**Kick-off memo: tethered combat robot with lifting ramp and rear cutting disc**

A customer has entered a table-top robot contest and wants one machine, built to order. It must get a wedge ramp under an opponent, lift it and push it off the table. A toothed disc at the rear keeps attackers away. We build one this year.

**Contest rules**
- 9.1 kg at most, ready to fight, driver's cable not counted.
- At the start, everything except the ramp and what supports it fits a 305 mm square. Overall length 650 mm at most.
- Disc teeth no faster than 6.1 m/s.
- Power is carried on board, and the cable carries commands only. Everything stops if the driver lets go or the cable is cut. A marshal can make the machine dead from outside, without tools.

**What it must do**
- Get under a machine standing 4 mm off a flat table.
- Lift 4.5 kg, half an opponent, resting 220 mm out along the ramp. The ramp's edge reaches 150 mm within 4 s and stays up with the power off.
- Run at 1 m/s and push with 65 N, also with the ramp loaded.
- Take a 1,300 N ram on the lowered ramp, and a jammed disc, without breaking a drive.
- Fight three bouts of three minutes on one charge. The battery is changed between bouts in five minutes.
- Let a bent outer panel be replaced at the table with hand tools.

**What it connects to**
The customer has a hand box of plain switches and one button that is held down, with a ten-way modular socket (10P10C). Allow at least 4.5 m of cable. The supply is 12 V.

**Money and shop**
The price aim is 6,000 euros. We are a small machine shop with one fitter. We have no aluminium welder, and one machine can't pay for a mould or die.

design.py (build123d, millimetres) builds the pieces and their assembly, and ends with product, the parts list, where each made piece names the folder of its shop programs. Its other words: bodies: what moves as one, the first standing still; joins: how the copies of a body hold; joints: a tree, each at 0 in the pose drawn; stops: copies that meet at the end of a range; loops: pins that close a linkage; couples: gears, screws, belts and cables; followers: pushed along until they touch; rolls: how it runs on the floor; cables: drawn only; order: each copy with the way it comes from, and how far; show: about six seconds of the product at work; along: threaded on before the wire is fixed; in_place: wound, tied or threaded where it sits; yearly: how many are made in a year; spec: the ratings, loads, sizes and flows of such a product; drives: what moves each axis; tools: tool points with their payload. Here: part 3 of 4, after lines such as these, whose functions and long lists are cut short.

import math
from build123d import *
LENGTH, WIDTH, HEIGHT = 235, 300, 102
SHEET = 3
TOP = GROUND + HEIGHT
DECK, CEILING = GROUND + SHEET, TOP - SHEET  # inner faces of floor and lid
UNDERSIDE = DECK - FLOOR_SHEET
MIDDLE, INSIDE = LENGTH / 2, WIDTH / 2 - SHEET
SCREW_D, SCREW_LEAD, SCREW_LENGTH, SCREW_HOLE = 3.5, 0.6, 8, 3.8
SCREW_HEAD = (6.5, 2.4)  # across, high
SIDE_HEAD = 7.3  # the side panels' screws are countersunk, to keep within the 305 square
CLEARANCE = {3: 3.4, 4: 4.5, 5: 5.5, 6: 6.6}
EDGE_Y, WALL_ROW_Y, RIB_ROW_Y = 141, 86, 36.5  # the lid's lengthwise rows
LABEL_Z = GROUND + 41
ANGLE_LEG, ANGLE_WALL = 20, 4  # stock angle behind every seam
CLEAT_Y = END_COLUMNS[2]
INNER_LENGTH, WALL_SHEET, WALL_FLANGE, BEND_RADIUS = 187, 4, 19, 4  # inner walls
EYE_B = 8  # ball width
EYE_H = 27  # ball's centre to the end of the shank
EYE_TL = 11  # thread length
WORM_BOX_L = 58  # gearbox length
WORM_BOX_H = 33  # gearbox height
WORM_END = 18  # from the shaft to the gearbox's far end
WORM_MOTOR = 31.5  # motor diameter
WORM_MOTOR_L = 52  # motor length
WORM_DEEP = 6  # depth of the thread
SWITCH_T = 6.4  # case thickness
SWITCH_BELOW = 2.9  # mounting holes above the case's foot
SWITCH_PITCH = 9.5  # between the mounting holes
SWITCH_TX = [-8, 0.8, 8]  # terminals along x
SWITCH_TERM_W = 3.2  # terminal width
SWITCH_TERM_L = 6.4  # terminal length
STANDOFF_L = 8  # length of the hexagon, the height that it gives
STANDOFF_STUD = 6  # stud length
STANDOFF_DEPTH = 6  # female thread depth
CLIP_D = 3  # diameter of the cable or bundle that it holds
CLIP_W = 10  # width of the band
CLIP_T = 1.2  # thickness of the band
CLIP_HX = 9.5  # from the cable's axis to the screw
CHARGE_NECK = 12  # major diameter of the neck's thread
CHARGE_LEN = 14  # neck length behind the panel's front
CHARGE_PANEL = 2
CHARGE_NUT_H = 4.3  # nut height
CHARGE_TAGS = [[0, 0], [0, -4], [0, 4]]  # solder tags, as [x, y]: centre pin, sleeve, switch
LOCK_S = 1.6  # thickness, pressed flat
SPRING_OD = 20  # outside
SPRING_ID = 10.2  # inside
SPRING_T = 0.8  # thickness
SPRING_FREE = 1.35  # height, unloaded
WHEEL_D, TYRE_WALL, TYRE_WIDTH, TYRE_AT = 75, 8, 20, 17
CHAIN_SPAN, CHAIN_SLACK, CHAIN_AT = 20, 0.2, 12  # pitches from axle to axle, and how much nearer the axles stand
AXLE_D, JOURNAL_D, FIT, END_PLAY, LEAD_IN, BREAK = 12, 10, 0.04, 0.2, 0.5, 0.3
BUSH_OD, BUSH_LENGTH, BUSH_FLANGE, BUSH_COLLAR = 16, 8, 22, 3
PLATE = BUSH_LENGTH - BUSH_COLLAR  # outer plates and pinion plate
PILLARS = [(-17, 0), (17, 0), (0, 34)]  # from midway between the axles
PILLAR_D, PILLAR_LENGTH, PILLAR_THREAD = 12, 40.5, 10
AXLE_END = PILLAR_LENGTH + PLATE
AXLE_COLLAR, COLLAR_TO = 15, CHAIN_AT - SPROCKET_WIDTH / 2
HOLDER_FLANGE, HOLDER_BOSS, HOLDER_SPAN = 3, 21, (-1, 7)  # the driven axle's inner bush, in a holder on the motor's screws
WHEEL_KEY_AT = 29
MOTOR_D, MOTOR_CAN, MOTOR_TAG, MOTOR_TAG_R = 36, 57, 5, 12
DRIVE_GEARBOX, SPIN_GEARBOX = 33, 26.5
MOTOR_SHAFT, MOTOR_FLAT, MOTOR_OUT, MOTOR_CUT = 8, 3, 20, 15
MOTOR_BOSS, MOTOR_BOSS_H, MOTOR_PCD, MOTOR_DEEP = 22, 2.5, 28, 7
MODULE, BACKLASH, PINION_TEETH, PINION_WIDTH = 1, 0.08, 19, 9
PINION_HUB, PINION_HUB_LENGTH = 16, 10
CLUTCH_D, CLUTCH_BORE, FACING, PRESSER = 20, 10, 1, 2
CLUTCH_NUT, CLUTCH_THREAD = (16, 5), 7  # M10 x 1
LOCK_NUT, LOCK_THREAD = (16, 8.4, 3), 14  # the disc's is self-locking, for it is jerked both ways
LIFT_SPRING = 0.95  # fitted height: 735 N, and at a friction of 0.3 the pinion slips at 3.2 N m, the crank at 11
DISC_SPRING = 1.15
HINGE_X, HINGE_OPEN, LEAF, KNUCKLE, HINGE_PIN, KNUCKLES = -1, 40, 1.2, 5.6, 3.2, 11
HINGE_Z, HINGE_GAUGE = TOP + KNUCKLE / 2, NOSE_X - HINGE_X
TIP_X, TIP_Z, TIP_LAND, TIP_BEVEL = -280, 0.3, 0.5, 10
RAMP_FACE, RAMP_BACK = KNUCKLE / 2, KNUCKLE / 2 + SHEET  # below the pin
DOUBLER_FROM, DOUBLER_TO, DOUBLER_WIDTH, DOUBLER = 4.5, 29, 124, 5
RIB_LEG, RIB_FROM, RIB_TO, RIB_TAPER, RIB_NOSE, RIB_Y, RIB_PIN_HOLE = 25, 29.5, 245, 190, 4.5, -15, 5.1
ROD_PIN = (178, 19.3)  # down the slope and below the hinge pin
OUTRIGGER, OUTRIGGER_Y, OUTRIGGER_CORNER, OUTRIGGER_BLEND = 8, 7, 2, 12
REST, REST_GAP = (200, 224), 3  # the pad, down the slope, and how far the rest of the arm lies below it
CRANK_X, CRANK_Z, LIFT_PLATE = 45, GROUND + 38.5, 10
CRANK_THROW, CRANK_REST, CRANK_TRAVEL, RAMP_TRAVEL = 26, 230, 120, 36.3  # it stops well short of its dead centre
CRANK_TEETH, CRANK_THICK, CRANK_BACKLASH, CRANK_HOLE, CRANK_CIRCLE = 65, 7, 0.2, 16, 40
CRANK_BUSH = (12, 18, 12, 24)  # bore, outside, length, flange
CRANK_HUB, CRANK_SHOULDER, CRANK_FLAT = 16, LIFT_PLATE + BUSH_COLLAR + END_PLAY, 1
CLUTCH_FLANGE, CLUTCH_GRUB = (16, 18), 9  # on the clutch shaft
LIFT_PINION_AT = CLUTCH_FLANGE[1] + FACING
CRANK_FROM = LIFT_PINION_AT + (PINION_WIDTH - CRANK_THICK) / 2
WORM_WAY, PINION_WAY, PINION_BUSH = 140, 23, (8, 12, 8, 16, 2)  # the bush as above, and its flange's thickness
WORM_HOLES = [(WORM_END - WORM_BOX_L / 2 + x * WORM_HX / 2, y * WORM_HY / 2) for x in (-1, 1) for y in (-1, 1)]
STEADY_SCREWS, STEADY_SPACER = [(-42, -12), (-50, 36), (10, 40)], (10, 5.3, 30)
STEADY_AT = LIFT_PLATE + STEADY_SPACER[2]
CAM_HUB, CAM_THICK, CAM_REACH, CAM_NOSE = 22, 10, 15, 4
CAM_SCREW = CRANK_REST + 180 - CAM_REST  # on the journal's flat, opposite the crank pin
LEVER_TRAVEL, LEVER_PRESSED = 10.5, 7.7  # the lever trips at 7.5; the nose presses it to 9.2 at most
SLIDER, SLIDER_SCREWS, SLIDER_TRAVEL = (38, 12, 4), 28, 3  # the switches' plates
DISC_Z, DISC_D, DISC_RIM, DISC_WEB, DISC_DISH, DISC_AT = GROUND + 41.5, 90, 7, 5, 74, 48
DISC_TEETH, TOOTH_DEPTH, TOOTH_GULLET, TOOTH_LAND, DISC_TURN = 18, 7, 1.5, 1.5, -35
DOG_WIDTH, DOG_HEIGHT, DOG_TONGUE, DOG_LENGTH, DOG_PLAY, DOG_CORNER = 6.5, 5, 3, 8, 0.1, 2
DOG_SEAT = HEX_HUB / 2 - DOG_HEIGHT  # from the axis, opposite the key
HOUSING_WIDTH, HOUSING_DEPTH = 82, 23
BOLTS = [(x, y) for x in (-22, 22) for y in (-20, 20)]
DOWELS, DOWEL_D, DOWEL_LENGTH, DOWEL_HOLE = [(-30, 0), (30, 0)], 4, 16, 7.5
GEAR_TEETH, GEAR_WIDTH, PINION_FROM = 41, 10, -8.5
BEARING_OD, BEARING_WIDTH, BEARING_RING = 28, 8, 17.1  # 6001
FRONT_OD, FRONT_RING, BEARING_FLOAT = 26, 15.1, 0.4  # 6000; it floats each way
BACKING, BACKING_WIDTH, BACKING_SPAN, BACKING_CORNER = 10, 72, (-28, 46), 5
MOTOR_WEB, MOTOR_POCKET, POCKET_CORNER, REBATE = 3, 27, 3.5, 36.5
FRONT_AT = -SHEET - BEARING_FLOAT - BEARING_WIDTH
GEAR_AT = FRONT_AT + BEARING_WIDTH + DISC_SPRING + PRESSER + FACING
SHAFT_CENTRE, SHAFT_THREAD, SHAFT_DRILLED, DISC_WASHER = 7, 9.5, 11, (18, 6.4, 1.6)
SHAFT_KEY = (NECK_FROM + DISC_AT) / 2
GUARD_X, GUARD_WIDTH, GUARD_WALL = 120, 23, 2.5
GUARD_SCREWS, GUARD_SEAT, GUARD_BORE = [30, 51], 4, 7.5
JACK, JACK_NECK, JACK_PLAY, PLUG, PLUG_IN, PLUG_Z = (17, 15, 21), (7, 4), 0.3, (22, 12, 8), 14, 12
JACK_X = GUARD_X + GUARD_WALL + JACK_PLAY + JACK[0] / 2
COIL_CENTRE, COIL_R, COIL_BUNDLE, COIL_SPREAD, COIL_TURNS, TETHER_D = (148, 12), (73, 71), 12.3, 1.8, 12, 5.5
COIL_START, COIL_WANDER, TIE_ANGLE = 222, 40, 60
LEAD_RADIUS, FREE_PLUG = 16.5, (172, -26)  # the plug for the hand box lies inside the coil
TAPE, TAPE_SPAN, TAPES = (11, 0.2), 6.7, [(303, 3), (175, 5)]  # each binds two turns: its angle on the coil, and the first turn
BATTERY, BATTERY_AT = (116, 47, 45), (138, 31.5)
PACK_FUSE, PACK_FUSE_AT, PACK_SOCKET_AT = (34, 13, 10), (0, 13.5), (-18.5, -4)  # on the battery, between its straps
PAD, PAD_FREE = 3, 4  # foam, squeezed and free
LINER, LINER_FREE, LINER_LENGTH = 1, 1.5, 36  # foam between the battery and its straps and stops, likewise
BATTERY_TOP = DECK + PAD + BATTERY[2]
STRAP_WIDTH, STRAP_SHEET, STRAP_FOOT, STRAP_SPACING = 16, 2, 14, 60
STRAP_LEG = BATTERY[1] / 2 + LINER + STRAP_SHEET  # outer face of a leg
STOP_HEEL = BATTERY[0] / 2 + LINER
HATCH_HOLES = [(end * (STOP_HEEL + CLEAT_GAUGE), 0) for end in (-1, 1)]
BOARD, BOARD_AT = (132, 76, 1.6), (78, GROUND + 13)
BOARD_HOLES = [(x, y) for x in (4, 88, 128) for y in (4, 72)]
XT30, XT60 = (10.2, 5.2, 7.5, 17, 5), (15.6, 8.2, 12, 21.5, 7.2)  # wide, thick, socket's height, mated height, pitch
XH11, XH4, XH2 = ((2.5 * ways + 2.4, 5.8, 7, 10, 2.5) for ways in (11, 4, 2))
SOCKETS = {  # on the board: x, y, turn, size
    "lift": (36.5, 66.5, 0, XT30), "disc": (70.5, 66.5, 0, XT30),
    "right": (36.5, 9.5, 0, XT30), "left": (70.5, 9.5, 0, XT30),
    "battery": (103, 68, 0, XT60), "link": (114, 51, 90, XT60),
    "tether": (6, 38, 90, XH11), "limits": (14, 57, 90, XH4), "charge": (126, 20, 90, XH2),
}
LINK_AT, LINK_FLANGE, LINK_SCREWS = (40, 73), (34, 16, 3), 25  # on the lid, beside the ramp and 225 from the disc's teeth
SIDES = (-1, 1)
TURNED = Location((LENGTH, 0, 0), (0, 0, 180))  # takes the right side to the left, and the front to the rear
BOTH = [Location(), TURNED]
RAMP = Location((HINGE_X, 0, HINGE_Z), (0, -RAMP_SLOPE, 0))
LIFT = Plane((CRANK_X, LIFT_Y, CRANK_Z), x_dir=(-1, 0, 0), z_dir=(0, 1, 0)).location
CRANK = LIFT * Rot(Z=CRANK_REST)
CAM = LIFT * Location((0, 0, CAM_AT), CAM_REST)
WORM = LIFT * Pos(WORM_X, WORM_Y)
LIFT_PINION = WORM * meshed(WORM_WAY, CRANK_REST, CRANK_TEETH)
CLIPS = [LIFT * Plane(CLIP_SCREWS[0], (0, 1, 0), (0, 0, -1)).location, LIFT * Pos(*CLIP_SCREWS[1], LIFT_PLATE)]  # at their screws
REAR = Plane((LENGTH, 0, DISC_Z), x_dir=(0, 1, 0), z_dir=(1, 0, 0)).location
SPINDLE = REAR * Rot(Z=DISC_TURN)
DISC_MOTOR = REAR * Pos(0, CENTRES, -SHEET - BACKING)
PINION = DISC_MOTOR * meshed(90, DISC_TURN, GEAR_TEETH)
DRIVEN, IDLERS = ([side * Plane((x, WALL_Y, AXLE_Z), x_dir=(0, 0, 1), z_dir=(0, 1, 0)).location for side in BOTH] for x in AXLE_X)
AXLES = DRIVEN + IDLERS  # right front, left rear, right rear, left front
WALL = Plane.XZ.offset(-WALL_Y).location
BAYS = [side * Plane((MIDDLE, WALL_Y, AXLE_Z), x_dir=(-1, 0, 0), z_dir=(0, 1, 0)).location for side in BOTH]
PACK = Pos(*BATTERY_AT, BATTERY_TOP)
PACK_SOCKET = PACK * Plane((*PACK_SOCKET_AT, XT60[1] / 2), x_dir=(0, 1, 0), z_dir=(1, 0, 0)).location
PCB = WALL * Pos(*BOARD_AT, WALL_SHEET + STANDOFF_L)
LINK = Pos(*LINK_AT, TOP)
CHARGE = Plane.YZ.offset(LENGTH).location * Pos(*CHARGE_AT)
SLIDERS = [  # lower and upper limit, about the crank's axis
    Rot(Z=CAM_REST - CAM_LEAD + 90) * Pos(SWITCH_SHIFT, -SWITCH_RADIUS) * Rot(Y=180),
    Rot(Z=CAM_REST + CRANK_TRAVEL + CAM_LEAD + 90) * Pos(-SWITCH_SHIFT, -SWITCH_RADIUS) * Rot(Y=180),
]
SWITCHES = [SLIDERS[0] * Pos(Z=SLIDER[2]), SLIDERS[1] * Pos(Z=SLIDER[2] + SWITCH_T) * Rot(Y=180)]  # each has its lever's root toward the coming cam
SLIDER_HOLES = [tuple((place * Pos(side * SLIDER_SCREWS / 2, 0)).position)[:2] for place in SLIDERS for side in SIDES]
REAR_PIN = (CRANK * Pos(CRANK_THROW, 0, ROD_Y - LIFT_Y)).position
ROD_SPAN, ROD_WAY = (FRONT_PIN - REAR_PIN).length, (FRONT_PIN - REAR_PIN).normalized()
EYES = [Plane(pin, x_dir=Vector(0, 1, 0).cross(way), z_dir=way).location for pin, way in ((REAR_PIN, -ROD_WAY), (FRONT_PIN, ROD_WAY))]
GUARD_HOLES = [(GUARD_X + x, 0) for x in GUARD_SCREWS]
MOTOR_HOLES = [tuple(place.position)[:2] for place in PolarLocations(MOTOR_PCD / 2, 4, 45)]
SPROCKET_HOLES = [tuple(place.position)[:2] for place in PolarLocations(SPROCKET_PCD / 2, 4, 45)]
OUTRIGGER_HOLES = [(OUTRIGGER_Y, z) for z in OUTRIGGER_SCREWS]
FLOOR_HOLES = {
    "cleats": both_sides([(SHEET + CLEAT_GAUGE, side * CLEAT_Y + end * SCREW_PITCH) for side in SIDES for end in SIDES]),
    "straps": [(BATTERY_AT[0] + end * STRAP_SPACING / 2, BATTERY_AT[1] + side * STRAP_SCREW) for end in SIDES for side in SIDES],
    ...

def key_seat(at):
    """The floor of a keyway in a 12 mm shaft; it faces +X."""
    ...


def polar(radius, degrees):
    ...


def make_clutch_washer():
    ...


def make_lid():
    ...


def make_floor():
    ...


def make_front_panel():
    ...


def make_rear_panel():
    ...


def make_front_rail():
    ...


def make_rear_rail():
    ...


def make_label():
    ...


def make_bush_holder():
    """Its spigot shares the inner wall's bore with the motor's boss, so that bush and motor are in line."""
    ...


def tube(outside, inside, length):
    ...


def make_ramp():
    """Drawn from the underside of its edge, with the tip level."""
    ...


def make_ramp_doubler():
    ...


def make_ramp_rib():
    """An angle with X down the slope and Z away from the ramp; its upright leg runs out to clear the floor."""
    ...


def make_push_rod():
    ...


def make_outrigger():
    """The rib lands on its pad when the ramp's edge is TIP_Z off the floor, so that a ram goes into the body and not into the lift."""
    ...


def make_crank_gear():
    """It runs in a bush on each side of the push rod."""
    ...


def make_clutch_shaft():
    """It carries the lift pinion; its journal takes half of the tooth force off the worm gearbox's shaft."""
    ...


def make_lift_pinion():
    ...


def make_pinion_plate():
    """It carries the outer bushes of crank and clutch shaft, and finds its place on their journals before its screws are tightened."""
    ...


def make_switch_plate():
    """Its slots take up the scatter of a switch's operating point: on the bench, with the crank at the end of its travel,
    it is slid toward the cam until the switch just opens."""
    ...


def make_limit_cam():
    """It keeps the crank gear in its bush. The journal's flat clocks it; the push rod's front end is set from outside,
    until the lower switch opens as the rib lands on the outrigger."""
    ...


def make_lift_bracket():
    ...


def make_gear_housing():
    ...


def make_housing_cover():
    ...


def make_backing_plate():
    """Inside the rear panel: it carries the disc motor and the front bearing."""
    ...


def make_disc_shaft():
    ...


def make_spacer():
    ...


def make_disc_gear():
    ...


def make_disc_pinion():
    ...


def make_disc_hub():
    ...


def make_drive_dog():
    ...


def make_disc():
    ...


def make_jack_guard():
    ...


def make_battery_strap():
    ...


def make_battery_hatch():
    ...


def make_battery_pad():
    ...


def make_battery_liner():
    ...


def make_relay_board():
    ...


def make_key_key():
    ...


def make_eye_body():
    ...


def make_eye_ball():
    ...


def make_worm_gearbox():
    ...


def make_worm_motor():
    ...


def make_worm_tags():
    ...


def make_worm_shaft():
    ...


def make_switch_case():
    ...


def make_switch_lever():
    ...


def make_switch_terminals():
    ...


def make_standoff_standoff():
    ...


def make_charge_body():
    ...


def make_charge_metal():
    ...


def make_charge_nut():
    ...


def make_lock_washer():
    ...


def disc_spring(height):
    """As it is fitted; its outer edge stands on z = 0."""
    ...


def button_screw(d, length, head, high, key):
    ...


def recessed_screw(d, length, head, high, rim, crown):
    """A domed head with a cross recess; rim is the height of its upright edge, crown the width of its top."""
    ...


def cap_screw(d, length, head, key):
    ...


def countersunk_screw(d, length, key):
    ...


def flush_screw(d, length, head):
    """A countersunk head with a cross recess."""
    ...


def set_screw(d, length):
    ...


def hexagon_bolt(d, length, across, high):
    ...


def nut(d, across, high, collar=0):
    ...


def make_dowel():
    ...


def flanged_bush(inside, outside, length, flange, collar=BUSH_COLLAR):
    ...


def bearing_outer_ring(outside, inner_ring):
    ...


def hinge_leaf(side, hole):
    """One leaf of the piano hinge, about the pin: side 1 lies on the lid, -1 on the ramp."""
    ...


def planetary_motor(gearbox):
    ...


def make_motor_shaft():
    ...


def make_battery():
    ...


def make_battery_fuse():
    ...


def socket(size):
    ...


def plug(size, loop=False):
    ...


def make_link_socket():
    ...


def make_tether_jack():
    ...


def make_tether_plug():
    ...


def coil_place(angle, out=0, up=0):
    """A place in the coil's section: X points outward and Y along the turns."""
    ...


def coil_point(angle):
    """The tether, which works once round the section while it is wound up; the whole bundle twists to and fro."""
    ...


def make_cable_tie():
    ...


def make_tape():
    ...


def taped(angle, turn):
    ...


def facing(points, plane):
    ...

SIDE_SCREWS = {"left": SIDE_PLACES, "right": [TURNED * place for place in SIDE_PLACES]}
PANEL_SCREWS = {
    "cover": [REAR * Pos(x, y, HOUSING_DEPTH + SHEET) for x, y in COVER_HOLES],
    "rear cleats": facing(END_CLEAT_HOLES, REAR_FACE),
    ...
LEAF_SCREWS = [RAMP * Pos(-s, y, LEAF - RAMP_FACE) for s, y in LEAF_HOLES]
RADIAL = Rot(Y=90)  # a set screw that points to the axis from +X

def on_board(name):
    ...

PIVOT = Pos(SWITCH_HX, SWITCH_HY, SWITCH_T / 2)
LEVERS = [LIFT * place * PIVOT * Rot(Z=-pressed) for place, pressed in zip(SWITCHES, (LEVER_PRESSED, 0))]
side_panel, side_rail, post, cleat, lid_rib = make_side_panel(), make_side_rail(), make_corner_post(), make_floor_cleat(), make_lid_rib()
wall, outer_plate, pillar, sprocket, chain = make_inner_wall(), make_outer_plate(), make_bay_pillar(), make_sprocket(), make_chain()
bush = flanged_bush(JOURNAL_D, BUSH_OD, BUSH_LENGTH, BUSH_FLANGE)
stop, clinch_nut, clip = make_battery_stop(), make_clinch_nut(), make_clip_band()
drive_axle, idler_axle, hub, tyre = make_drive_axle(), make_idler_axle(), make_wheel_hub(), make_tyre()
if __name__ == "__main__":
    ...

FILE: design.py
    drive_motor, planet_shaft, holder = planetary_motor(DRIVE_GEARBOX), make_motor_shaft(), make_bush_holder()
    holder_bush, slider, liner = tube(BUSH_OD, AXLE_D, BUSH_LENGTH), make_switch_plate(), make_battery_liner()
    friction_washer, presser = tube(CLUTCH_D, SPRING_ID, FACING), make_clutch_washer()
    rod_end, ball, switch, lever, terminals = make_eye_body(), make_eye_ball(), make_switch_case(), make_switch_lever(), make_switch_terminals()
    strap, standoff, dowel, tape = make_battery_strap(), make_standoff_standoff(), make_dowel(), make_tape()
    panel_screw, floor_screw = recessed_screw(SCREW_D, SCREW_LENGTH, *SCREW_HEAD, 0.3, 2), countersunk_screw(3, 8, 2)
    side_screw = flush_screw(SCREW_D, SCREW_LENGTH, SIDE_HEAD)
    leaf_screw, clip_screw = (recessed_screw(4, length, 8, 3.1, 1.3, 4.9) for length in (10, 8))
    button_3x8, button_3x6, button_5x12 = button_screw(3, 8, 5.7, 1.65, 2), button_screw(3, 6, 5.7, 1.65, 2), button_screw(5, 12, 9.5, 2.75, 3)
    button_3x12, button_4x16, small_washer = button_screw(3, 12, 5.7, 1.65, 2), button_screw(4, 16, 7.6, 2.2, 2.5), tube(7, 3.2, 0.5)
    cap_2x10, cap_3x8, cap_5x45 = cap_screw(2, 10, 3.8, 1.5), cap_screw(3, 8, 5.5, 2.5), cap_screw(5, 45, 8.5, 4)
    guard_screw, worm_screw, bolt = recessed_screw(3, 8, 5.6, 2.4, 1, 3.2), countersunk_screw(4, 14, 2.5), hexagon_bolt(6, 40, 10, 4)
    grub_5 = set_screw(4, 5)
    jam_nut, washer, clip_washer, sleeve, key = nut(5, 8, 4.7), tube(10, 5.3, 1), tube(9, 4.3, 0.8), tube(*STEADY_SPACER), make_key_key()
    xt30_socket, xt30_plug, xt60_socket, xt60_plug, tether_plug = socket(XT30), plug(XT30), socket(XT60), plug(XT60), make_tether_plug()

    UNDER_LID = Plane((MIDDLE, -INSIDE, CEILING), (-1, 0, 0), (0, 0, -1)).location
    END_RAIL = Plane((SHEET, 0, CEILING), (0, 1, 0), (0, 0, -1)).location
    CORNERS = [(SHEET, -INSIDE), (LENGTH - SHEET, -INSIDE), (LENGTH - SHEET, INSIDE), (SHEET, INSIDE)]
    UPRIGHT = Plane((0, 0, (DECK + CEILING - ANGLE_LEG) / 2), (0, 0, 1), (0, 1, 0)).location
    FRONT_BEARING, REAR_BEARING = SPINDLE * Pos(Z=FRONT_AT), SPINDLE * Pos(Z=HOUSING_DEPTH - BEARING_WIDTH)
    # the clutches, each from the face of its gear that is toward its nut
    LIFT_CLUTCH, DISC_CLUTCH = LIFT_PINION * Pos(Z=LIFT_PINION_AT + PINION_WIDTH), SPINDLE * Location((0, 0, GEAR_AT), (180, 0, 0))
    CLUTCHES = [(LIFT_CLUTCH, PINION_WIDTH), (DISC_CLUTCH, GEAR_WIDTH)]
    LINERS = [  # under each strap, on both of its legs, and on the stop beyond it
        Pos(*BATTERY_AT, DECK) * Plane(origin, x_dir, z_dir).location for end in SIDES for origin, x_dir, z_dir in (
            ((end * STRAP_SPACING / 2, 0, PAD + BATTERY[2] + LINER), (0, 1, 0), (0, 0, -1)),
            *[((end * STRAP_SPACING / 2, side * (STRAP_LEG - STRAP_SHEET), PAD + BATTERY[2] / 2), (0, 0, 1), (0, -side, 0)) for side in SIDES],
            ((end * STOP_HEEL, 0, ANGLE_LEG - STRAP_WIDTH / 2), (0, 1, 0), (-end, 0, 0)))]
    CRANK_PIN = CRANK * Pos(CRANK_THROW, 0, CRANK_FROM + CRANK_THICK)
    RIB_PIN = RAMP * Pos(-ROD_PIN[0], RIB_Y, -ROD_PIN[1]) * Rot(X=90)
    ON_FLAT, CLIP_TOP = Pos(X=MOTOR_FLAT + 5) * RADIAL, 2 * CLIP_T + 0.2
    DISC_FACE = SPINDLE * Pos(Z=DISC_AT + DISC_WEB)

    assembly = Compound(children=[
        Pos(Z=UNDERSIDE) * make_floor(),  # Floor
        Pos(Z=CEILING) * make_lid(),  # Lid
        *[side * Plane.XZ.offset(INSIDE).location * side_panel for side in BOTH],  # Side panel
        Plane.YZ.location * make_front_panel(),  # Front panel
        Plane.YZ.offset(LENGTH - SHEET).location * make_rear_panel(),  # Rear panel
        *[side * UNDER_LID * side_rail for side in BOTH],  # Side rail
        END_RAIL * make_front_rail(),  # Front rail
        TURNED * END_RAIL * make_rear_rail(),  # Rear rail
        *[Location(corner, 90 * k) * UPRIGHT * post for k, corner in enumerate(CORNERS)],  # Corner post
        *[end * Location((SHEET, side * CLEAT_Y, DECK), -90) * cleat for end in BOTH for side in SIDES],  # Floor cleat
        *[Pos(MIDDLE, side * RIB_ROW_Y, CEILING) * lid_rib for side in SIDES],  # Lid rib
        *[side * WALL * wall for side in BOTH],  # Inner wall
        Plane.XZ.offset(WIDTH / 2).location * Pos(MIDDLE, LABEL_Z) * make_label(),  # Label
        *[place * panel_screw for places in PANEL_SCREWS.values() for place in places],  # Panel screw
        *[place * side_screw for places in SIDE_SCREWS.values() for place in places],  # Side screw
        *[Location((x, y, UNDERSIDE), (180, 0, 0)) * floor_screw for points in FLOOR_HOLES.values() for x, y in points],  # Floor screw

        *[axle * Pos(Z=-WALL_SHEET) * drive_motor for axle in DRIVEN],  # Drive motor
        *[axle * Pos(Z=-WALL_SHEET) * planet_shaft for axle in DRIVEN],  # Drive motor shaft
        *[axle * holder for axle in DRIVEN],  # Bush holder
        *[axle * Pos(Z=HOLDER_SPAN[0]) * holder_bush for axle in DRIVEN],  # Holder bush
        *[axle * Pos(x, y, HOLDER_FLANGE) * button_3x12 for axle in DRIVEN for x, y in MOTOR_HOLES],  # Drive motor screw
        *[axle * drive_axle for axle in DRIVEN],  # Drive axle
        *[axle * idler_axle for axle in IDLERS],  # Idler axle
        *[axle * Pos(Z=COLLAR_TO) * sprocket for axle in AXLES],  # Sprocket
        *[axle * Location((x, y, COLLAR_TO), (180, 0, 0)) * button_3x8 for axle in AXLES for x, y in SPROCKET_HOLES],  # Sprocket screw
        *[axle * Location((0, 0, CHAIN_AT), 90) * chain for axle in DRIVEN],  # Chain
        *[axle * key_seat(WHEEL_KEY_AT).location * key for axle in AXLES],  # Wheel key
        *[axle * hub for axle in AXLES],  # Wheel hub
        *[axle * Pos(Z=TYRE_AT) * tyre for axle in AXLES],  # Tyre
        *[bay * Pos(Z=PILLAR_LENGTH) * outer_plate for bay in BAYS],  # Outer plate
        *[bay * Pos(x, y) * pillar for bay in BAYS for x, y in PILLARS],  # Bay pillar
        *[bay * Location((x, y, -WALL_SHEET), (180, 0, 0)) * button_5x12 for bay in BAYS for x, y in PILLARS],  # Pillar screw
        *[bay * Pos(x, y, AXLE_END) * button_5x12 for bay in BAYS for x, y in PILLARS],  # Pillar screw
        *[axle * Location((0, 0, PILLAR_LENGTH), (180, 0, 0)) * bush for axle in AXLES],  # Axle bush
        *[axle * bush for axle in IDLERS],  # Axle bush

        Pos(TIP_X, 0, TIP_Z) * make_ramp(),  # Ramp
        RAMP * Location((0, RIB_Y, -RAMP_BACK), (0, 180, 0)) * make_ramp_rib(),  # Ramp rib
        RAMP * Pos(Z=-RAMP_BACK - DOUBLER) * make_ramp_doubler(),  # Ramp doubler
        Pos(HINGE_X, 0, HINGE_Z) * hinge_leaf(1, SCREW_HOLE),  # Hinge body leaf
        RAMP * hinge_leaf(-1, CLEARANCE[4]),  # Hinge ramp leaf
        *[LEAF_SCREWS[k] * leaf_screw for k in (0, 2, 3)],  # Brass hinge screw
        LEAF_SCREWS[1] * leaf_screw,  # Steel hinge screw
        EYES[0] * Pos(Z=-ROD_SPAN / 2) * make_push_rod(),  # Push rod
        *[eye * rod_end for eye in EYES],  # Rod end
        *[eye * ball for eye in EYES],  # Rod end ball
        *[eye * Location((0, 0, -EYE_H), (180, 0, 0)) * jam_nut for eye in EYES],  # Jam nut
        *[pin * washer for pin in (CRANK_PIN, RIB_PIN)],  # Pin washer

        CRANK_PIN * Pos(Z=1 + EYE_B) * button_screw(5, 16, 9.5, 2.75, 3),  # Crank pin
        RIB_PIN * Pos(Z=1 + EYE_B) * cap_screw(5, 20, 8.5, 4),  # Rib pin
        RIB_PIN * Location((0, 0, -ANGLE_WALL), (180, 0, 0)) * nut(5, 8, 4.7, 1.5),  # Rib pin nut
        Plane.XZ.offset(-OUTRIGGER_Y - OUTRIGGER / 2).location * make_outrigger(),  # Outrigger
        *[place * button_4x16 for place in facing(OUTRIGGER_HOLES, Plane.YZ.offset(SHEET))],  # Outrigger screw

        LIFT * make_lift_bracket(),  # Lift bracket
        LIFT * Pos(Z=LIFT_PLATE) * flanged_bush(*CRANK_BUSH),  # Crank bush
        WORM * make_worm_gearbox(),  # Lift gearbox
        WORM * make_worm_motor(),  # Lift motor
        WORM * make_worm_tags(),  # Lift motor tags
        LIFT_PINION * make_worm_shaft(),  # Lift motor shaft
        *[WORM * Pos(x, y, LIFT_PLATE) * worm_screw for x, y in WORM_HOLES],  # Lift motor screw
        LIFT_PINION * make_clutch_shaft(),  # Clutch shaft
        LIFT_PINION * Pos(Z=CLUTCH_GRUB) * ON_FLAT * grub_5,  # Pinion set screw
        LIFT_PINION * Pos(Z=LIFT_PINION_AT) * make_lift_pinion(),  # Lift pinion
        *[clutch * Pos(Z=z) * friction_washer for clutch, width in CLUTCHES for z in (-width - FACING, 0)],  # Friction washer
        *[clutch * Pos(Z=FACING) * presser for clutch, _ in CLUTCHES],  # Clutch washer
        LIFT_CLUTCH * Pos(Z=FACING + PRESSER) * disc_spring(LIFT_SPRING),  # Lift clutch spring
        LIFT_CLUTCH * Pos(Z=FACING + PRESSER + LIFT_SPRING) * nut(CLUTCH_BORE, *CLUTCH_NUT),  # Clutch nut
        LIFT * Pos(Z=STEADY_AT) * make_pinion_plate(),  # Pinion plate
        WORM * Location((0, 0, STEADY_AT), (180, 0, 0)) * flanged_bush(*PINION_BUSH),  # Pinion bush
        LIFT * Location((0, 0, STEADY_AT), (180, 0, 0)) * bush,  # Crank outer bush
        *[LIFT * Pos(x, y, LIFT_PLATE) * sleeve for x, y in STEADY_SCREWS],  # Plate spacer
        *[LIFT * Pos(x, y, STEADY_AT + PLATE) * washer for x, y in STEADY_SCREWS],  # Plate washer
        *[LIFT * Pos(x, y, STEADY_AT + PLATE + 1) * cap_5x45 for x, y in STEADY_SCREWS],  # Plate screw
        CRANK * make_crank_gear(),  # Crank gear
        CAM * make_limit_cam(),  # Limit cam
        CAM * Rot(Z=CAM_SCREW) * Pos(CRANK_BUSH[0] / 2 - CRANK_FLAT + 5, 0, CAM_THICK / 2) * RADIAL * grub_5,  # Cam set screw
        *[LIFT * place * slider for place in SLIDERS],  # Switch plate
        *[LIFT * Location((x, y, -SLIDER[2]), (180, 0, 0)) * small_washer for x, y in SLIDER_HOLES],  # Switch plate washer
        *[LIFT * Location((x, y, -SLIDER[2] - 0.5), (180, 0, 0)) * button_3x12 for x, y in SLIDER_HOLES],  # Switch plate screw
        *[LIFT * place * switch for place in SWITCHES],  # Limit switch
        *[place * PIVOT.inverse() * lever for place in LEVERS],  # Switch lever
        *[LIFT * place * terminals for place in SWITCHES],  # Switch terminals
        *[LIFT * place * Pos(side * SWITCH_PITCH / 2, 0, SLIDER[2] + SWITCH_T) * cap_2x10 for place in SLIDERS for side in SIDES],  # Switch screw
        *[place * Pos(X=-CLIP_HX) * clip for place in CLIPS],  # Lead clip
        *[place * Pos(Z=CLIP_TOP) * clip_washer for place in CLIPS],  # Clip washer
        *[place * Pos(Z=CLIP_TOP + 0.8) * clip_screw for place in CLIPS],  # Clip screw

        REAR * make_gear_housing(),  # Gear housing
        REAR * Pos(Z=HOUSING_DEPTH) * make_housing_cover(),  # Housing cover
        REAR * Pos(Z=-SHEET - BACKING) * make_backing_plate(),  # Backing plate
        *[REAR * Pos(x, y, -(SHEET + DOWEL_LENGTH) / 2) * dowel for x, y in DOWELS],  # Dowel
        *[REAR * Location((x, y, HOUSING_DEPTH + SHEET), DISC_TURN + 30) * bolt for x, y in BOLTS],  # Housing bolt
        DISC_MOTOR * Rot(Z=90) * planetary_motor(SPIN_GEARBOX),  # Disc motor
        PINION * planet_shaft,  # Disc motor shaft
        *[DISC_MOTOR * Pos(x, y, MOTOR_WEB) * cap_3x8 for x, y in MOTOR_HOLES],  # Disc motor screw
        PINION * Pos(Z=PINION_FROM + SHEET + BACKING) * make_disc_pinion(),  # Disc pinion
        PINION * Pos(Z=PINION_FROM + SHEET + BACKING + PINION_HUB_LENGTH / 2) * ON_FLAT * grub_5,  # Pinion set screw
        FRONT_BEARING * bearing_outer_ring(FRONT_OD, FRONT_RING),  # Front bearing outer ring
        FRONT_BEARING * tube(FRONT_RING, CLUTCH_BORE, BEARING_WIDTH),  # Front bearing inner ring
        REAR_BEARING * bearing_outer_ring(BEARING_OD, BEARING_RING),  # Bearing outer ring
        REAR_BEARING * tube(BEARING_RING, AXLE_D, BEARING_WIDTH),  # Bearing inner ring
        SPINDLE * make_disc_shaft(),  # Disc shaft
        DISC_CLUTCH * Pos(Z=FACING + PRESSER) * disc_spring(DISC_SPRING),  # Disc clutch spring
        FRONT_BEARING * Rot(X=180) * nut(CLUTCH_BORE, *LOCK_NUT),  # Clutch lock nut
        SPINDLE * Pos(Z=HOUSING_DEPTH) * make_spacer(),  # Spacer
        SPINDLE * key_seat(SHAFT_KEY).location * key,  # Disc key
        SPINDLE * Pos(Z=GEAR_AT) * make_disc_gear(),  # Disc gear
        SPINDLE * make_disc_hub(),  # Disc hub
        SPINDLE * Plane((-DOG_SEAT, (DOG_WIDTH - DOG_PLAY) / 2, DISC_AT), (0, 0, 1), (0, -1, 0)).location * make_drive_dog(),  # Drive dog
        SPINDLE * Pos(Z=DISC_AT) * make_disc(),  # Disc
        DISC_FACE * tube(*DISC_WASHER),  # Disc washer
        DISC_FACE * Pos(Z=DISC_WASHER[2]) * make_lock_washer(),  # Spring washer
        DISC_FACE * Location((0, 0, DISC_WASHER[2] + LOCK_S), 30) * hexagon_bolt(6, 12, 10, 4),  # Disc bolt

        Pos(*BATTERY_AT, UNDERSIDE) * make_battery_hatch(),  # Battery hatch
        *[Pos(*BATTERY_AT, UNDERSIDE) * Location(point, (180, 0, 0)) * floor_screw for point in HATCH_HOLES],  # Hatch screw
        Pos(*BATTERY_AT, DECK) * make_battery_pad(),  # Battery pad
        Pos(*BATTERY_AT, DECK + PAD) * make_battery(),  # Battery
        PACK * Pos(*PACK_FUSE_AT) * make_battery_fuse(),  # Battery fuse
        PACK_SOCKET * xt60_socket,  # Battery socket
        PACK_SOCKET * xt60_plug,  # Battery plug
        *[place * liner for place in LINERS],  # Battery liner
        *[Location((BATTERY_AT[0] + end * STRAP_SPACING / 2, BATTERY_AT[1], DECK), 90) * strap for end in SIDES],  # Battery strap
        *[Pos(x, y, DECK + STRAP_SHEET) * clinch_nut for x, y in FLOOR_HOLES["straps"]],  # Strap nut
        *[Location((BATTERY_AT[0] + end * STOP_HEEL, BATTERY_AT[1], DECK), -90 * end) * stop for end in SIDES],  # Battery stop
        PCB * make_relay_board(),  # Relay board
        *[PCB * Pos(x, y, -STANDOFF_L) * standoff for x, y in BOARD_HOLES],  # Standoff
        *[PCB * Pos(x, y, BOARD[2]) * button_3x6 for x, y in BOARD_HOLES],  # Board screw
        *[on_board(name) * xt30_socket for name in ("lift", "disc", "right", "left")],  # Motor socket
        *[on_board(name) * xt30_plug for name in ("lift", "disc", "right", "left")],  # Motor plug
        *[on_board(name) * xt60_socket for name in ("battery", "link")],  # Power socket
        *[on_board(name) * xt60_plug for name in ("battery", "link")],  # Power plug
        on_board("tether") * socket(XH11),  # Loom socket
        on_board("tether") * plug(XH11),  # Loom plug
        on_board("limits") * socket(XH4),  # Limit socket
        on_board("limits") * plug(XH4),  # Limit plug
        on_board("charge") * socket(XH2),  # Charge lead socket
        on_board("charge") * plug(XH2),  # Charge lead plug
        CHARGE * make_charge_body(),  # Charging socket
        CHARGE * make_charge_metal(),  # Charging contacts
        CHARGE * Pos(Z=CHARGE_PANEL - SHEET) * make_charge_nut(),  # Charging socket nut
        LINK * make_link_socket(),  # Link socket
        LINK * Pos(Z=LINK_FLANGE[2] - XT60[2]) * plug(XT60, loop=True),  # Power link
        *[LINK * Pos(side * LINK_SCREWS / 2, 0, LINK_FLANGE[2]) * button_3x6 for side in SIDES],  # Link screw
        Pos(GUARD_X, 0, TOP) * make_jack_guard(),  # Jack guard
        *[Pos(x, y, TOP + GUARD_SEAT) * guard_screw for x, y in GUARD_HOLES],  # Guard screw
        Pos(JACK_X, 0, TOP) * make_tether_jack(),  # Tether jack
        Pos(JACK_X - JACK[0] / 2 + PLUG_IN, 0, TOP + PLUG_Z) * tether_plug,  # Tether plug
        Pos(*FREE_PLUG, TOP + PLUG[2] / 2) * tether_plug,  # Hand box plug
        coil_place(TIE_ANGLE) * make_cable_tie(),  # Cable tie
        *[taped(*place) * tape for place in TAPES],  # Tape
    ])

# ---------------------------------------------------------------- product
def made(material, finish, *names):
    return {name: {"folder": name.lower().replace(" ", "_"), "material": material, "finish": finish} for name in names}


def bought(what, finish, material=None, grams=None, **more):
    return {"bought": what, "finish": finish, **({"material": material, "grams": grams} if material else {}), **more}


def thread(male, d, lead, start, end, at=(0, 0)):
    return {"male": male, "d": d, "pitch": lead, "from": [*at, start], "to": [*at, end]}


def copies(piece, *numbers):
    return [f"{piece}-{n}" for n in numbers]


def each(piece, count):
    return copies(piece, *range(1, count + 1))


def screws(piece, table, *groups):
    """The copies of a screw that belong to some groups of its table."""
    owners = [group for group, places in table.items() for _ in places]
    return [f"{piece}-{n}" for n, group in enumerate(owners, 1) if group in groups]


def vector(v):
    return [round(c, 4) for c in v]


def way(place, direction=(0, 0, 1)):
    return vector((Location((0, 0, 0), place.orientation) * Pos(*direction)).position)


def hinge(name, moves, place, on="frame", **more):
    return {"name": name, "type": "hinge", "on": on, "moves": moves, "at": vector(place.position), "axis": way(place), **more}


def put(names, direction=None, travel=30):
    step = {"put": [names] if isinstance(names, str) else names}
    return step | {"from": list(direction), "travel": travel} if direction else step


def wire(d, finish, *corners):
    """A lead that runs straight from corner to corner, with bends of a little over three diameters' radius."""
    points, radius = [Vector(corner) for corner in corners], 3.5 * d
    through = [(points[0], (points[1] - points[0]).normalized())]
    for before, corner, after in zip(points, points[1:], points[2:]):
        a, b = (corner - before).normalized(), (after - corner).normalized()
        half = math.radians(a.get_angle(b)) / 2
        crown = corner + (b - a).normalized() * radius * (1 / math.cos(half) - 1)
        through += [(corner - a * radius * math.tan(half), a), (crown, (a + b).normalized()), (corner + b * radius * math.tan(half), b)]
    through.append((points[-1], (points[-1] - points[-2]).normalized()))
    through = [p for p, last in zip(through, [None, *through]) if last is None or (p[0] - last[0]).length > 0.5]
    return {"d": d, "finish": finish, "through": [["frame", vector(p), vector(t)] for p, t in through]}


def lead(name, pin):
    """Where a lead leaves its plug on the board; pin counts in pitches from the plug's middle."""
    *_, mated, pitch = SOCKETS[name][3]
    return (on_board(name) * Pos(pin * pitch, 0, mated)).position


def motor_tag(place, gearbox, side):
    return (place * Pos(side * MOTOR_TAG_R, 0, -gearbox - MOTOR_CAN - MOTOR_TAG / 2)).position


def in_clip(k):
    """The middle of a clip's loop."""
    return (CLIPS[k] * Pos(-CLIP_HX, 0, CLIP_T + CLIP_D / 2)).position


def drive_lead(name, motor, side, finish, turn_x, level):
    """Along the battery, round its end and over to the motor's tag."""
    a, b = lead(name, side / 2), motor_tag(motor * Pos(Z=-WALL_SHEET), DRIVE_GEARBOX, side)
    lane, toward, dive = a.Y - 8, math.copysign(2, turn_x - b.X), a.X + math.copysign(14, turn_x - a.X)
    return wire(2.2, finish, a, (a.X, lane, a.Z), (dive, lane, level), (turn_x, lane, level), (turn_x, b.Y, b.Z), (b.X + toward, b.Y, b.Z))


def disc_lead(side, finish, level):
    a, b = lead("disc", -side / 2), motor_tag(DISC_MOTOR * Rot(Z=90), SPIN_GEARBOX, side)
    return wire(2.2, finish, a, (a.X, a.Y - 9, a.Z), (b.X - 1, 42, level), (b.X - 1, 22, level), (b.X - 1, 10, b.Z), (b.X - 1, 2, b.Z))


def lift_lead(side, finish):
    """Across the body, down through its clip, along the motor and round its end."""
    a, clip = lead("lift", side / 2), in_clip(1) + (0.75 * side, 0, 0)
    b = (WORM * Pos(WORM_END - WORM_BOX_L - WORM_MOTOR_L - 8, side * 0.33 * WORM_MOTOR, -WORM_BOX_H / 2)).position
    low, turn = clip.Z - 12 + side, b.X + 7
    return wire(1.5, finish, a, (a.X, 30, a.Z), (clip.X + side, -10, a.Z), (clip.X, clip.Y, a.Z), (clip.X, clip.Y, low), (135, clip.Y, low),
                (170, clip.Y, b.Z), (turn, clip.Y, b.Z), (turn, b.Y, b.Z), b)


def limit_lead(switch, tag, pin):
    """Across the body, round pinion plate and lift bracket and through its clip; the upper switch's pair passes outside the cam."""
    a, out, up = lead("limits", pin), 1.2 * switch - 0.6, 0.6 if tag else -0.6
    clip = in_clip(0) + (0, -out, up)
    b = (LIFT * SWITCHES[switch] * Pos(SWITCH_TX[tag], -SWITCH_BELOW - SWITCH_TERM_L, SWITCH_T / 2)).position
    turn, free, lane = clip.X + 19 + 2 * out, clip.X - CLIP_W, clip.Y - 11
    tail = [(free - 12, lane, clip.Z), (b.X, lane, b.Z), b - (0, SWITCH_TERM_W / 2, 0)] if switch else [(b.X + 6, b.Y, b.Z), b]
    return wire(1.2, "blue rubber", a, (a.X, 30, a.Z), (112 + 2 * switch, 0, a.Z - 4), (turn, -26 - 3 * switch - 4 * up, clip.Z),
                (turn, clip.Y, clip.Z), (free - 2 * switch, clip.Y, clip.Z), *tail)


def charge_lead(side, finish):
    """From the board to the socket's centre pin or sleeve."""
    a, b = lead("charge", side / 2), (CHARGE * Pos(*CHARGE_TAGS[side < 0], -CHARGE_LEN - 3)).position
    return wire(1.5, finish, a, (a.X, b.Y, a.Z), b)


def battery_lead(side, finish):
    """It lies in a loop, so that the plug comes out of the hatch with the battery and is pulled there."""
    a, b = (PACK_SOCKET * Pos(side * XT60[4] / 2, 0, XT60[3])).position, lead("battery", side / 2)
    low, turn = BATTERY_TOP + 6, BATTERY_AT[0] + STOP_HEEL + 13
    return wire(3.5, finish, a, a + (3, 0, 0), (a.X + 13, a.Y, low), (turn, a.Y, low), (turn, a.Y, low + 25), (b.X, a.Y, b.Z), b)


def link_lead(side):
    """Forward over the other leads, then up to the lid; it is long enough to raise the lid and unplug it."""
    a, b = lead("link", side / 2), (LINK * Pos(side * XT60[4] / 2, 0, LINK_FLANGE[2] - XT60[2])).position
    lane, high, low = a.Y - 15.5 + 2.5 * side, CEILING - 8, CEILING - 19
    return wire(3.2, "red rubber", a, (a.X, lane, a.Z), (a.X, lane, high), (105, lane, high), (80, lane, low), (b.X, lane, low),
                (b.X, b.Y, low), b)


def tether_loom():
    b, low = lead("tether", 0), CEILING - 15
    return wire(4, "grey rubber", (JACK_X, 0, TOP - JACK_NECK[1]), (JACK_X, 0, low), (56, 0, low), (56, 34, 68), (b.X, 46, b.Z + 8), b)


def tether():
    """From the jack into the coil; the last turn crosses over this lead and ends in the plug for the hand box."""
    x, z, last = JACK_X - JACK[0] / 2 + PLUG_IN - PLUG[0], TOP + PLUG_Z, COIL_START + 360 * COIL_TURNS - 60
    through = [(polar(LEAD_RADIUS, angle) + (x, -LEAD_RADIUS, z), polar(1, angle + 90)) for angle in (90, 120, 150)]
    through += [(coil_point(angle), coil_point(angle + 1) - coil_point(angle - 1)) for angle in range(COIL_START, last + 1, 30)]
    through += [(coil_place(angle, out, up).position, way(coil_place(angle), heading))
                for angle, out, up, heading in ((205, -18.5, 3.5, (-0.15, 1, 0)), (240, -21, -3, (-0.25, 1, -0.4)))]
    through.append(((FREE_PLUG[0] - PLUG[0], FREE_PLUG[1], TOP + PLUG[2] / 2), BEHIND))
    return {"d": TETHER_D, "finish": "#f0f0e4 plastic",
            "through": [["frame", vector(point), vector(Vector(heading).normalized())] for point, heading in through]}


def drive_side(k):
    """Side 1 is the right one, side 2 the left; its driven axle has its number, its idler two more."""
    out, inward, both = way(DRIVEN[k - 1]), way(DRIVEN[k - 1], (0, 0, -1)), (k, k + 2)
    pillars = range(3 * k - 2, 3 * k + 1)
    return [
        put(f"Inner wall-{k}"),
        put(f"Axle bush-{k + 4}", out),
        put([f"Drive motor-{k}", f"Drive motor shaft-{k}"], inward),
        {"group": f"holder {k}", "steps": [put(f"Bush holder-{k}"), put(f"Holder bush-{k}", out)]},
        put(f"@holder {k}", out),
        put(copies("Drive motor screw", *range(4 * k - 3, 4 * k + 1)), out),
        put(copies("Bay pillar", *pillars), out),
        put(copies("Pillar screw", *pillars), inward),
        *[step for n, axle in zip(both, (f"Drive axle-{k}", f"Idler axle-{k}")) for step in (
            {"group": f"wheel {n}", "steps": [put(f"Wheel hub-{n}"), put(f"Tyre-{n}", out)]},
            {"group": f"axle {n}", "steps": [
                put(axle), put(f"Sprocket-{n}", out, 40), put(f"Wheel key-{n}", ABOVE), put(f"@wheel {n}", out, 40),
                put(copies("Sprocket screw", *range(4 * n - 3, 4 * n + 1)), inward)]},
            put(f"@axle {n}", out, 50))],
        put(f"Chain-{k}") | {"in_place": "wound"},  # laid round both sprockets and closed with a clip link
        {"group": f"outer plate {k}", "steps": [put(f"Outer plate-{k}"), put(copies("Axle bush", *both), inward)]},
        put(f"@outer plate {k}", out),
        put(copies("Pillar screw", *[n + 6 for n in pillars]), out),
    ]


def panel_screws(direction, *groups):
    return put(screws("Panel screw", PANEL_SCREWS, *groups), direction)


def floor_screws(*groups):
    return put(screws("Floor screw", FLOOR_HOLES, *groups), BELOW)


ABOVE, BELOW, AHEAD, BEHIND, LEFT, RIGHT = (0, 0, 1), (0, 0, -1), (-1, 0, 0), (1, 0, 0), (0, -1, 0), (0, 1, 0)
OVER_RAMP, UNDER_RAMP, KEY_SIDE = way(RAMP), way(RAMP, BELOW), way(SPINDLE, BEHIND)
ALLOY, BENDING_ALLOY, FREE_CUTTING, C45 = "aluminium 6061-T6", "aluminium 5052-H32", "free-cutting steel 11SMnPb30", "steel C45"
BRIGHT, BLACK = "stainless steel", "blackened steel"
# Both planetary units have a size 555 motor (7750 rpm free; 0.2 N m and 15 A stalled) and a ball-borne shaft for 120 N.
DRIVE_MOTOR = "planetary gear motor 36 mm, 12 V, 27:1, 285 rpm, 1.4 N m at 5.5 A"
SPIN_MOTOR = "planetary gear motor 36 mm, 12 V, 3.7:1, 2090 rpm, 0.19 N m at 4.6 A"
WORM_DRIVE = "worm gear motor 12 V 30 rpm, 1.8 N m, 58 x 40, shaft 8 mm"
AXLE_BUSH = "flanged sintered bush 10 x 16 x 8, flange 22 x 3"
CLUTCH_SPRING = f"Belleville spring {SPRING_OD} x {SPRING_ID} x {SPRING_T}, {SPRING_FREE} high when free, 748 N at 0.94"
PACK_UNIT = "sealed NiMH battery pack 12 V 4.5 Ah, 10 sub-C cells, 40 A, with 30 A blade fuse and XT60 connector pair"
CHARGING = "DC barrel socket, panel 5.5 x 2.5, M12, 24 V 5 A"
KEY = "parallel key DIN6885 A 4 x 4 x 10, steel C45"
PIANO_HINGE = "piano hinge 40 x 1.2, cut to 136 long and drilled, brass-plated steel"
ROD_END = "female rod end M5, right-hand, bore 5, 5.3 kN"
MICROSWITCH = "subminiature microswitch with lever, 20 x 10, 5 A, solder"
MOTOR_THREADS = [thread(False, 3, 0.5, 0, -MOTOR_DEEP, at) for at in MOTOR_HOLES]
RAMP_LOAD = vector((RAMP * Pos(-220, 0, -RAMP_FACE)).position)  # where half of an opponent rests
RAM_LOAD = vector((RAMP * Pos(-sum(REST) / 2, OUTRIGGER_Y, -RAMP_BACK - ANGLE_WALL)).position)
WHEELS = ["right drive", "left drive", "right rear wheel", "left front wheel"]
AXLE_PIECES = [["Drive axle-1", "Drive motor shaft-1"], ["Drive axle-2", "Drive motor shaft-2"], ["Idler axle-1"], ["Idler axle-2"]]

product = {
    "name": "Tethered combat robot with lifting ramp and rear disc",
    "yearly": 1,
    "pieces": {
        **made(ALLOY, "aluminium", "Lid", "Floor", "Side panel", "Front panel", "Rear panel", "Housing cover", "Ramp doubler", "Battery hatch"),
        **made(ALLOY, "aluminium", "Side rail", "Front rail", "Rear rail", "Corner post", "Floor cleat", "Lid rib", "Ramp rib"),
        **made(ALLOY, "aluminium", "Outer plate", "Bay pillar", "Wheel hub", "Lift bracket", "Pinion plate", "Backing plate", "Battery stop"),
        **made(ALLOY, "aluminium", "Outrigger", "Bush holder", "Switch plate"),
        **made(ALLOY, "#e8ecf0 anodised aluminium", "Gear housing"),
        **made(BENDING_ALLOY, "aluminium", "Inner wall", "Ramp", "Battery strap"),
        **made(C45, "steel", "Drive axle", "Idler axle", "Disc shaft", "Disc gear", "Disc pinion", "Lift pinion", "Crank gear"),
        **made(C45, "steel", "Clutch shaft", "Clutch washer"),
        **made(FREE_CUTTING, "steel", "Spacer", "Disc hub"),
        **made(C45, BLACK, "Push rod"),
        **made("wear steel 450 HB", BLACK, "Disc"),
        **made("brass C360", "brass", "Drive dog", "Limit cam"),
        **made("rubber NR", "black rubber", "Tyre"),
        **made("foam", "black foam", "Battery pad", "Battery liner"),
        **made("resin", "frosted clear", "Jack guard"),
        **made("PET", "#ffffff plastic", "Label"),
        **made("FR4", "green", "Relay board"),
        "Panel screw": bought("round head screw M3.5 x 8, cross recess", BRIGHT, "stainless steel", 0.8,
                              threads=[thread(True, SCREW_D, SCREW_LEAD, 0, -SCREW_LENGTH)]),
        "Side screw": bought("countersunk screw M3.5 x 8, cross recess", BRIGHT, "stainless steel", 0.7,
                             threads=[thread(True, SCREW_D, SCREW_LEAD, (SCREW_D - SIDE_HEAD) / 2, -SCREW_LENGTH)]),
        "Floor screw": bought("ISO10642 M3x8", BRIGHT),
        "Hatch screw": bought("ISO10642 M3x8", BRIGHT),
        "Brass hinge screw": bought("ISO7045 M4x10", "brass"),
        "Steel hinge screw": bought("ISO7045 M4x10", BRIGHT),
        "Guard screw": bought("ISO7045 M3x8", BRIGHT),
        "Pillar screw": bought("ISO7380 M5x12", BRIGHT),
        "Outrigger screw": bought("ISO7380 M4x16", BLACK),
        "Plate screw": bought("ISO4762 M5x45", BLACK),
        "Plate washer": bought("ISO7089 M5", "zinc steel"),
        "Plate spacer": bought("aluminium round spacer M5 x 30, plain, outside 10", "aluminium", "aluminium", 4.6),
        "Switch plate screw": bought("ISO7380 M3x12", BRIGHT),
        "Switch plate washer": bought("ISO7089 M3", "zinc steel"),
        "Friction washer": bought("friction washer 20 x 10.2 x 1, sintered bronze, dry", "bronze", "sintered bronze", 1.5),
        "Lift clutch spring": bought(CLUTCH_SPRING, "phosphated, dark grey", "spring steel 51CrV4", 1.46),
        "Disc clutch spring": bought(CLUTCH_SPRING, "phosphated, dark grey", "spring steel 51CrV4", 1.46),
        "Clutch nut": bought("ISO4035 M10x1", "zinc steel"),
        "Clutch lock nut": bought("ISO10511 M10x1", "zinc steel"),
        "Clip screw": bought("ISO7045 M4x8", BRIGHT),
        "Clip washer": bought("ISO7089 M4", "zinc steel"),
        "Lead clip": bought("nylon P-clip 3 mm, 10 wide, M4, black", "black plastic", "pa6", 0.5, flexible=True),
        "Strap nut": bought("CLINCH M3", "zinc steel"),
        "Drive motor screw": bought("ISO7380 M3x12", BRIGHT),
        "Sprocket screw": bought("ISO7380 M3x8", BLACK),
        "Board screw": bought("ISO7380 M3x6", BRIGHT),
        "Link screw": bought("ISO7380 M3x6", BRIGHT),
        "Disc motor screw": bought("ISO4762 M3x8", BLACK),
        "Lift motor screw": bought("ISO10642 M4x14", BLACK),
        "Switch screw": bought("ISO4762 M2x10", BLACK),
        "Crank pin": bought("ISO7380 M5x16", BLACK),
        "Rib pin": bought("ISO4762 M5x20", BLACK),
        "Rib pin nut": bought("ISO7040 M5", "zinc steel"),
        "Pin washer": bought("ISO7089 M5", "zinc steel"),
        "Jam nut": bought("ISO4032 M5", BLACK),
        "Housing bolt": bought("ISO4017 M6x40", "zinc steel"),
        "Disc washer": bought("large or penny washer ISO7093 M6, 18 x 1.6, zinc steel", "zinc steel", "mild steel", 2.79),
        "Spring washer": bought("spring lock washer M6, DIN 127 B, 6.1 x 11.8 x 1.6", "zinc steel", "zinc steel", 0.86),
        "Disc bolt": bought("ISO4017 M6x12", "zinc steel"),
        "Cam set screw": bought("ISO4026 M4x5", BLACK),
        "Pinion set screw": bought("ISO4026 M4x5", BLACK),
        "Dowel": bought("ISO2338 4x16", "steel"),
        "Wheel key": bought(KEY, "steel", C45, 1.15),
        "Disc key": bought(KEY, "steel", C45, 1.15),
        "Standoff": bought("male-female hexagon standoff M3 x 8 + 6, 5.5 across flats, brass", "brass", "brass", 1.78,
                           threads=[thread(True, 3, 0.5, -0.75, -STANDOFF_STUD), thread(False, 3, 0.5, STANDOFF_L, STANDOFF_L - STANDOFF_DEPTH)]),
        "Bearing outer ring": bought("BEARING 6001", "steel"),
        "Bearing inner ring": bought("BEARING 6001", "steel"),
        "Front bearing outer ring": bought("BEARING 6000", "steel"),
        "Front bearing inner ring": bought("BEARING 6000", "steel"),
        "Axle bush": bought(AXLE_BUSH, "bronze", "sintered bronze", 10),
        "Holder bush": bought("sintered bronze bush 12 x 16 x 8", "bronze", "sintered bronze", 4.6),
        "Pinion bush": bought("flanged sintered bush 8 x 12 x 8, flange 16 x 2", "bronze", "sintered bronze", 4.48),
        "Crank outer bush": bought(AXLE_BUSH, "bronze", "sintered bronze", 10),
        "Crank bush": bought("flanged sintered bush 12 x 18 x 12, flange 24 x 3", "bronze", "sintered bronze", 15.1),
        "Sprocket": bought("hub-mount plate sprocket 04C-1, 18 teeth, 2.8 thick, bore 12, four holes on 22", BLACK, C45, 20),
        "Chain": bought("roller chain 04C-1, simplex, 58 pitches", "steel", "steel", 52),
        "Hinge body leaf": bought(PIANO_HINGE, "#6b4a1e paint", "steel", 42),
        "Hinge ramp leaf": bought(PIANO_HINGE, "#6b4a1e paint", "steel", 32),
        "Rod end": bought(ROD_END, "zinc steel", "zinc steel", 12.2, threads=[thread(False, 5, 0.8, -EYE_H, EYE_TL - EYE_H)]),
        "Rod end ball": bought(ROD_END, "chrome", "bearing steel", 3.8),
        "Drive motor": bought(DRIVE_MOTOR, "zinc steel", "steel and zinc", 367, threads=MOTOR_THREADS),
        "Drive motor shaft": bought(DRIVE_MOTOR, "steel", C45, 11),
        "Disc motor": bought(SPIN_MOTOR, "zinc steel", "steel and zinc", 337, threads=MOTOR_THREADS),
        "Disc motor shaft": bought(SPIN_MOTOR, "steel", C45, 11),
        "Lift gearbox": bought(WORM_DRIVE, "zinc alloy", "zinc alloy", 230, threads=[thread(False, 4, 0.7, 0, -WORM_DEEP, at) for at in WORM_HOLES]),
        "Lift motor": bought(WORM_DRIVE, "nickel", "nickel steel", 160),
        "Lift motor tags": bought(WORM_DRIVE, "brass", "brass", 0.22),
        "Lift motor shaft": bought(WORM_DRIVE, "steel", "steel", 18.7),
        "Limit switch": bought(MICROSWITCH, "black plastic", "pbt", 1.3),
        "Switch terminals": bought(MICROSWITCH, "silver-plated", "brass", 0.28),
        "Switch lever": bought(MICROSWITCH, BRIGHT, "stainless steel 301", 0.15),
        "Battery": bought(PACK_UNIT, "#1f4fa0 plastic", "cells in PVC sleeve", 700),
        "Battery fuse": bought(PACK_UNIT, "black plastic", "PA6 and brass", 8),
        "Battery socket": bought(PACK_UNIT, "yellow plastic", "PA6 and brass", 3.5),
        "Battery plug": bought(PACK_UNIT, "yellow plastic", "PA6 and brass", 3.5),
        "Motor socket": bought("XT30 board connector pair, 15 A, 30 A peak", "yellow plastic", "PA6 and brass", 1),
        "Motor plug": bought("XT30 board connector pair, 15 A, 30 A peak", "yellow plastic", "PA6 and brass", 1),
        "Power socket": bought("XT60 board connector pair, 30 A, 60 A peak", "yellow plastic", "PA6 and brass", 3.5),
        "Power plug": bought("XT60 board connector pair, 30 A, 60 A peak", "yellow plastic", "PA6 and brass", 3.5),
        "Loom socket": bought("JST XH connector pair, 11 ways, 3 A", "white plastic", "PA6", 1),
        "Loom plug": bought("JST XH connector pair, 11 ways, 3 A", "white plastic", "PA6", 1),
        "Limit socket": bought("JST XH connector pair, 4 ways, 3 A", "white plastic", "PA6", 0.5),
        "Limit plug": bought("JST XH connector pair, 4 ways, 3 A", "white plastic", "PA6", 0.5),
        "Charge lead socket": bought("JST XH connector pair, 2 ways, 3 A", "white plastic", "PA6", 0.3),
        "Charge lead plug": bought("JST XH connector pair, 2 ways, 3 A", "white plastic", "PA6", 0.3),
        "Charging socket": bought(CHARGING, "black plastic", "pa6, glass-filled", 2.01, threads=[thread(True, CHARGE_NECK, 1, -CHARGE_LEN, 0)]),
        "Charging contacts": bought(CHARGING, "nickel", "brass, nickel-plated", 0.55),

        "Charging socket nut": bought(CHARGING, "nickel", "brass, nickel-plated", 2.07,
                                      threads=[thread(False, CHARGE_NECK, 1, -CHARGE_PANEL - CHARGE_NUT_H, -CHARGE_PANEL)]),
        "Link socket": bought("XT60E panel socket with removable link plug, 30 A, 60 A peak", "yellow plastic", "PA6 and brass", 6),
        "Power link": bought("XT60E panel socket with removable link plug, 30 A, 60 A peak", "red plastic", "PA6 and brass", 5),
        "Tether jack": bought("shielded modular jack and plug 10P10C, 1.5 A", "white plastic", "PC", 5),
        "Tether plug": bought("shielded modular jack and plug 10P10C, 1.5 A", "clear", "PC", 1.5),
        "Hand box plug": bought("shielded modular plug 10P10C, 1.5 A", "clear", "PC", 1.5),
        "Cable tie": bought("cable tie 4.8 x 200, nylon, 220 N", "#e4e4e4 plastic", "pa66", 1.4, flexible=True),
        "Tape": bought("PVC insulating tape, 11 wide", "yellow plastic", "PVC", 0.1, flexible=True),
    },
    "bodies": {
        "frame": ["Floor-1"],
        **{WHEELS[n - 1]: [*axle, *[f"{piece}-{n}" for piece in ("Sprocket", "Wheel key", "Wheel hub", "Tyre")],
                           *copies("Sprocket screw", *range(4 * n - 3, 4 * n + 1))] for n, axle in enumerate(AXLE_PIECES, 1)},
        "ramp": ["Ramp-1", "Ramp rib-1", "Ramp doubler-1", "Hinge ramp leaf-1", *each("Brass hinge screw", 3), "Steel hinge screw-1",
                 *screws("Panel screw", PANEL_SCREWS, "ramp"), "Rod end ball-2", "Pin washer-2", "Rib pin-1", "Rib pin nut-1"],
        "crank": ["Crank gear-1", "Limit cam-1", "Cam set screw-1", "Rod end ball-1", "Pin washer-1", "Crank pin-1"],
        "lift pinion": ["Lift pinion-1", "Lift motor shaft-1", "Clutch shaft-1", "Pinion set screw-1", *copies("Friction washer", 1, 2),
                        "Clutch washer-1", "Lift clutch spring-1", "Clutch nut-1"],
        "push rod": ["Push rod-1", *each("Rod end", 2), *each("Jam nut", 2)],
        "disc": ["Disc-1", "Disc shaft-1", "Disc gear-1", "Disc hub-1", "Drive dog-1", "Disc key-1", "Spacer-1",
                 "Bearing inner ring-1", "Front bearing inner ring-1", "Disc washer-1", "Spring washer-1", "Disc bolt-1",
                 *copies("Friction washer", 3, 4), "Clutch washer-2", "Disc clutch spring-1", "Clutch lock nut-1"],
        "disc pinion": ["Disc pinion-1", "Disc motor shaft-1", "Pinion set screw-2"],
        "lower lever": ["Switch lever-1"],
        "upper lever": ["Switch lever-2"],
    },
    # The lift's clutch nut and every screw and set screw in metal go in with medium threadlocker, which is not listed as a join
    # The bushes are sold 0.03 to 0.05 oversize for their reamed H7 seats, and are drawn at the seat's size
    "joins": [
        *[[f"Axle bush-{n}", f"Outer plate-{k}", "press"] for k in (1, 2) for n in (k, k + 2)],
        *[[f"Axle bush-{n + 4}", f"Inner wall-{n}", "press"] for n in (1, 2)],
        *[[f"Tyre-{n}", f"Wheel hub-{n}", "glue"] for n in range(1, 5)],
        ["Crank bush-1", "Lift bracket-1", "press"],
        *[[f"Holder bush-{n}", f"Bush holder-{n}", "press"] for n in (1, 2)],
        ["Pinion bush-1", "Pinion plate-1", "press"],
        ["Crank outer bush-1", "Pinion plate-1", "press"],
        *[[f"Strap nut-{n}", f"Battery strap-{k}", "press"] for k in (1, 2) for n in (2 * k - 1, 2 * k)],
        *[[name, "Relay board-1", "solder"]
          for name in (*each("Motor socket", 4), *each("Power socket", 2), "Loom socket-1", "Limit socket-1", "Charge lead socket-1")],
        ["Battery pad-1", "Battery hatch-1", "glue"],
        *[[name, "Battery-1", "glue"] for name in ("Battery fuse-1", "Battery socket-1")],
        *[[f"Battery liner-{4 * k - 3 + n}", f"Battery {piece}-{k}", "glue"] for k in (1, 2) for n, piece in enumerate(3 * ["strap"] + ["stop"])],
        ["Label-1", "Side panel-1", "glue"],
        ["Hand box plug-1", "Lid-1", "rests"],
    ],
    "joints": [
        *[hinge(name, name, axle) for name, axle in zip(WHEELS, AXLES)],
        hinge("lift", "crank", LIFT, range=[0, CRANK_TRAVEL]),
        hinge("lift pinion", "lift pinion", WORM),
        hinge("push rod", "push rod", Location(REAR_PIN, (-90, 0, 0)), on="crank"),
        hinge("ramp", "ramp", RAMP * Rot(X=-90), range=[0, RAMP_TRAVEL]),
        hinge("disc", "disc", REAR),
        hinge("disc pinion", "disc pinion", DISC_MOTOR),
        hinge("lower limit", "lower lever", LEVERS[0] * Rot(X=180), range=[-LEVER_PRESSED, LEVER_TRAVEL - LEVER_PRESSED]),
        hinge("upper limit", "upper lever", LEVERS[1] * Rot(X=180), range=[0, LEVER_TRAVEL]),
    ],
    "stops": [{"joint": "ramp", "at": 0, "between": ["Ramp rib-1", "Outrigger-1"]}],
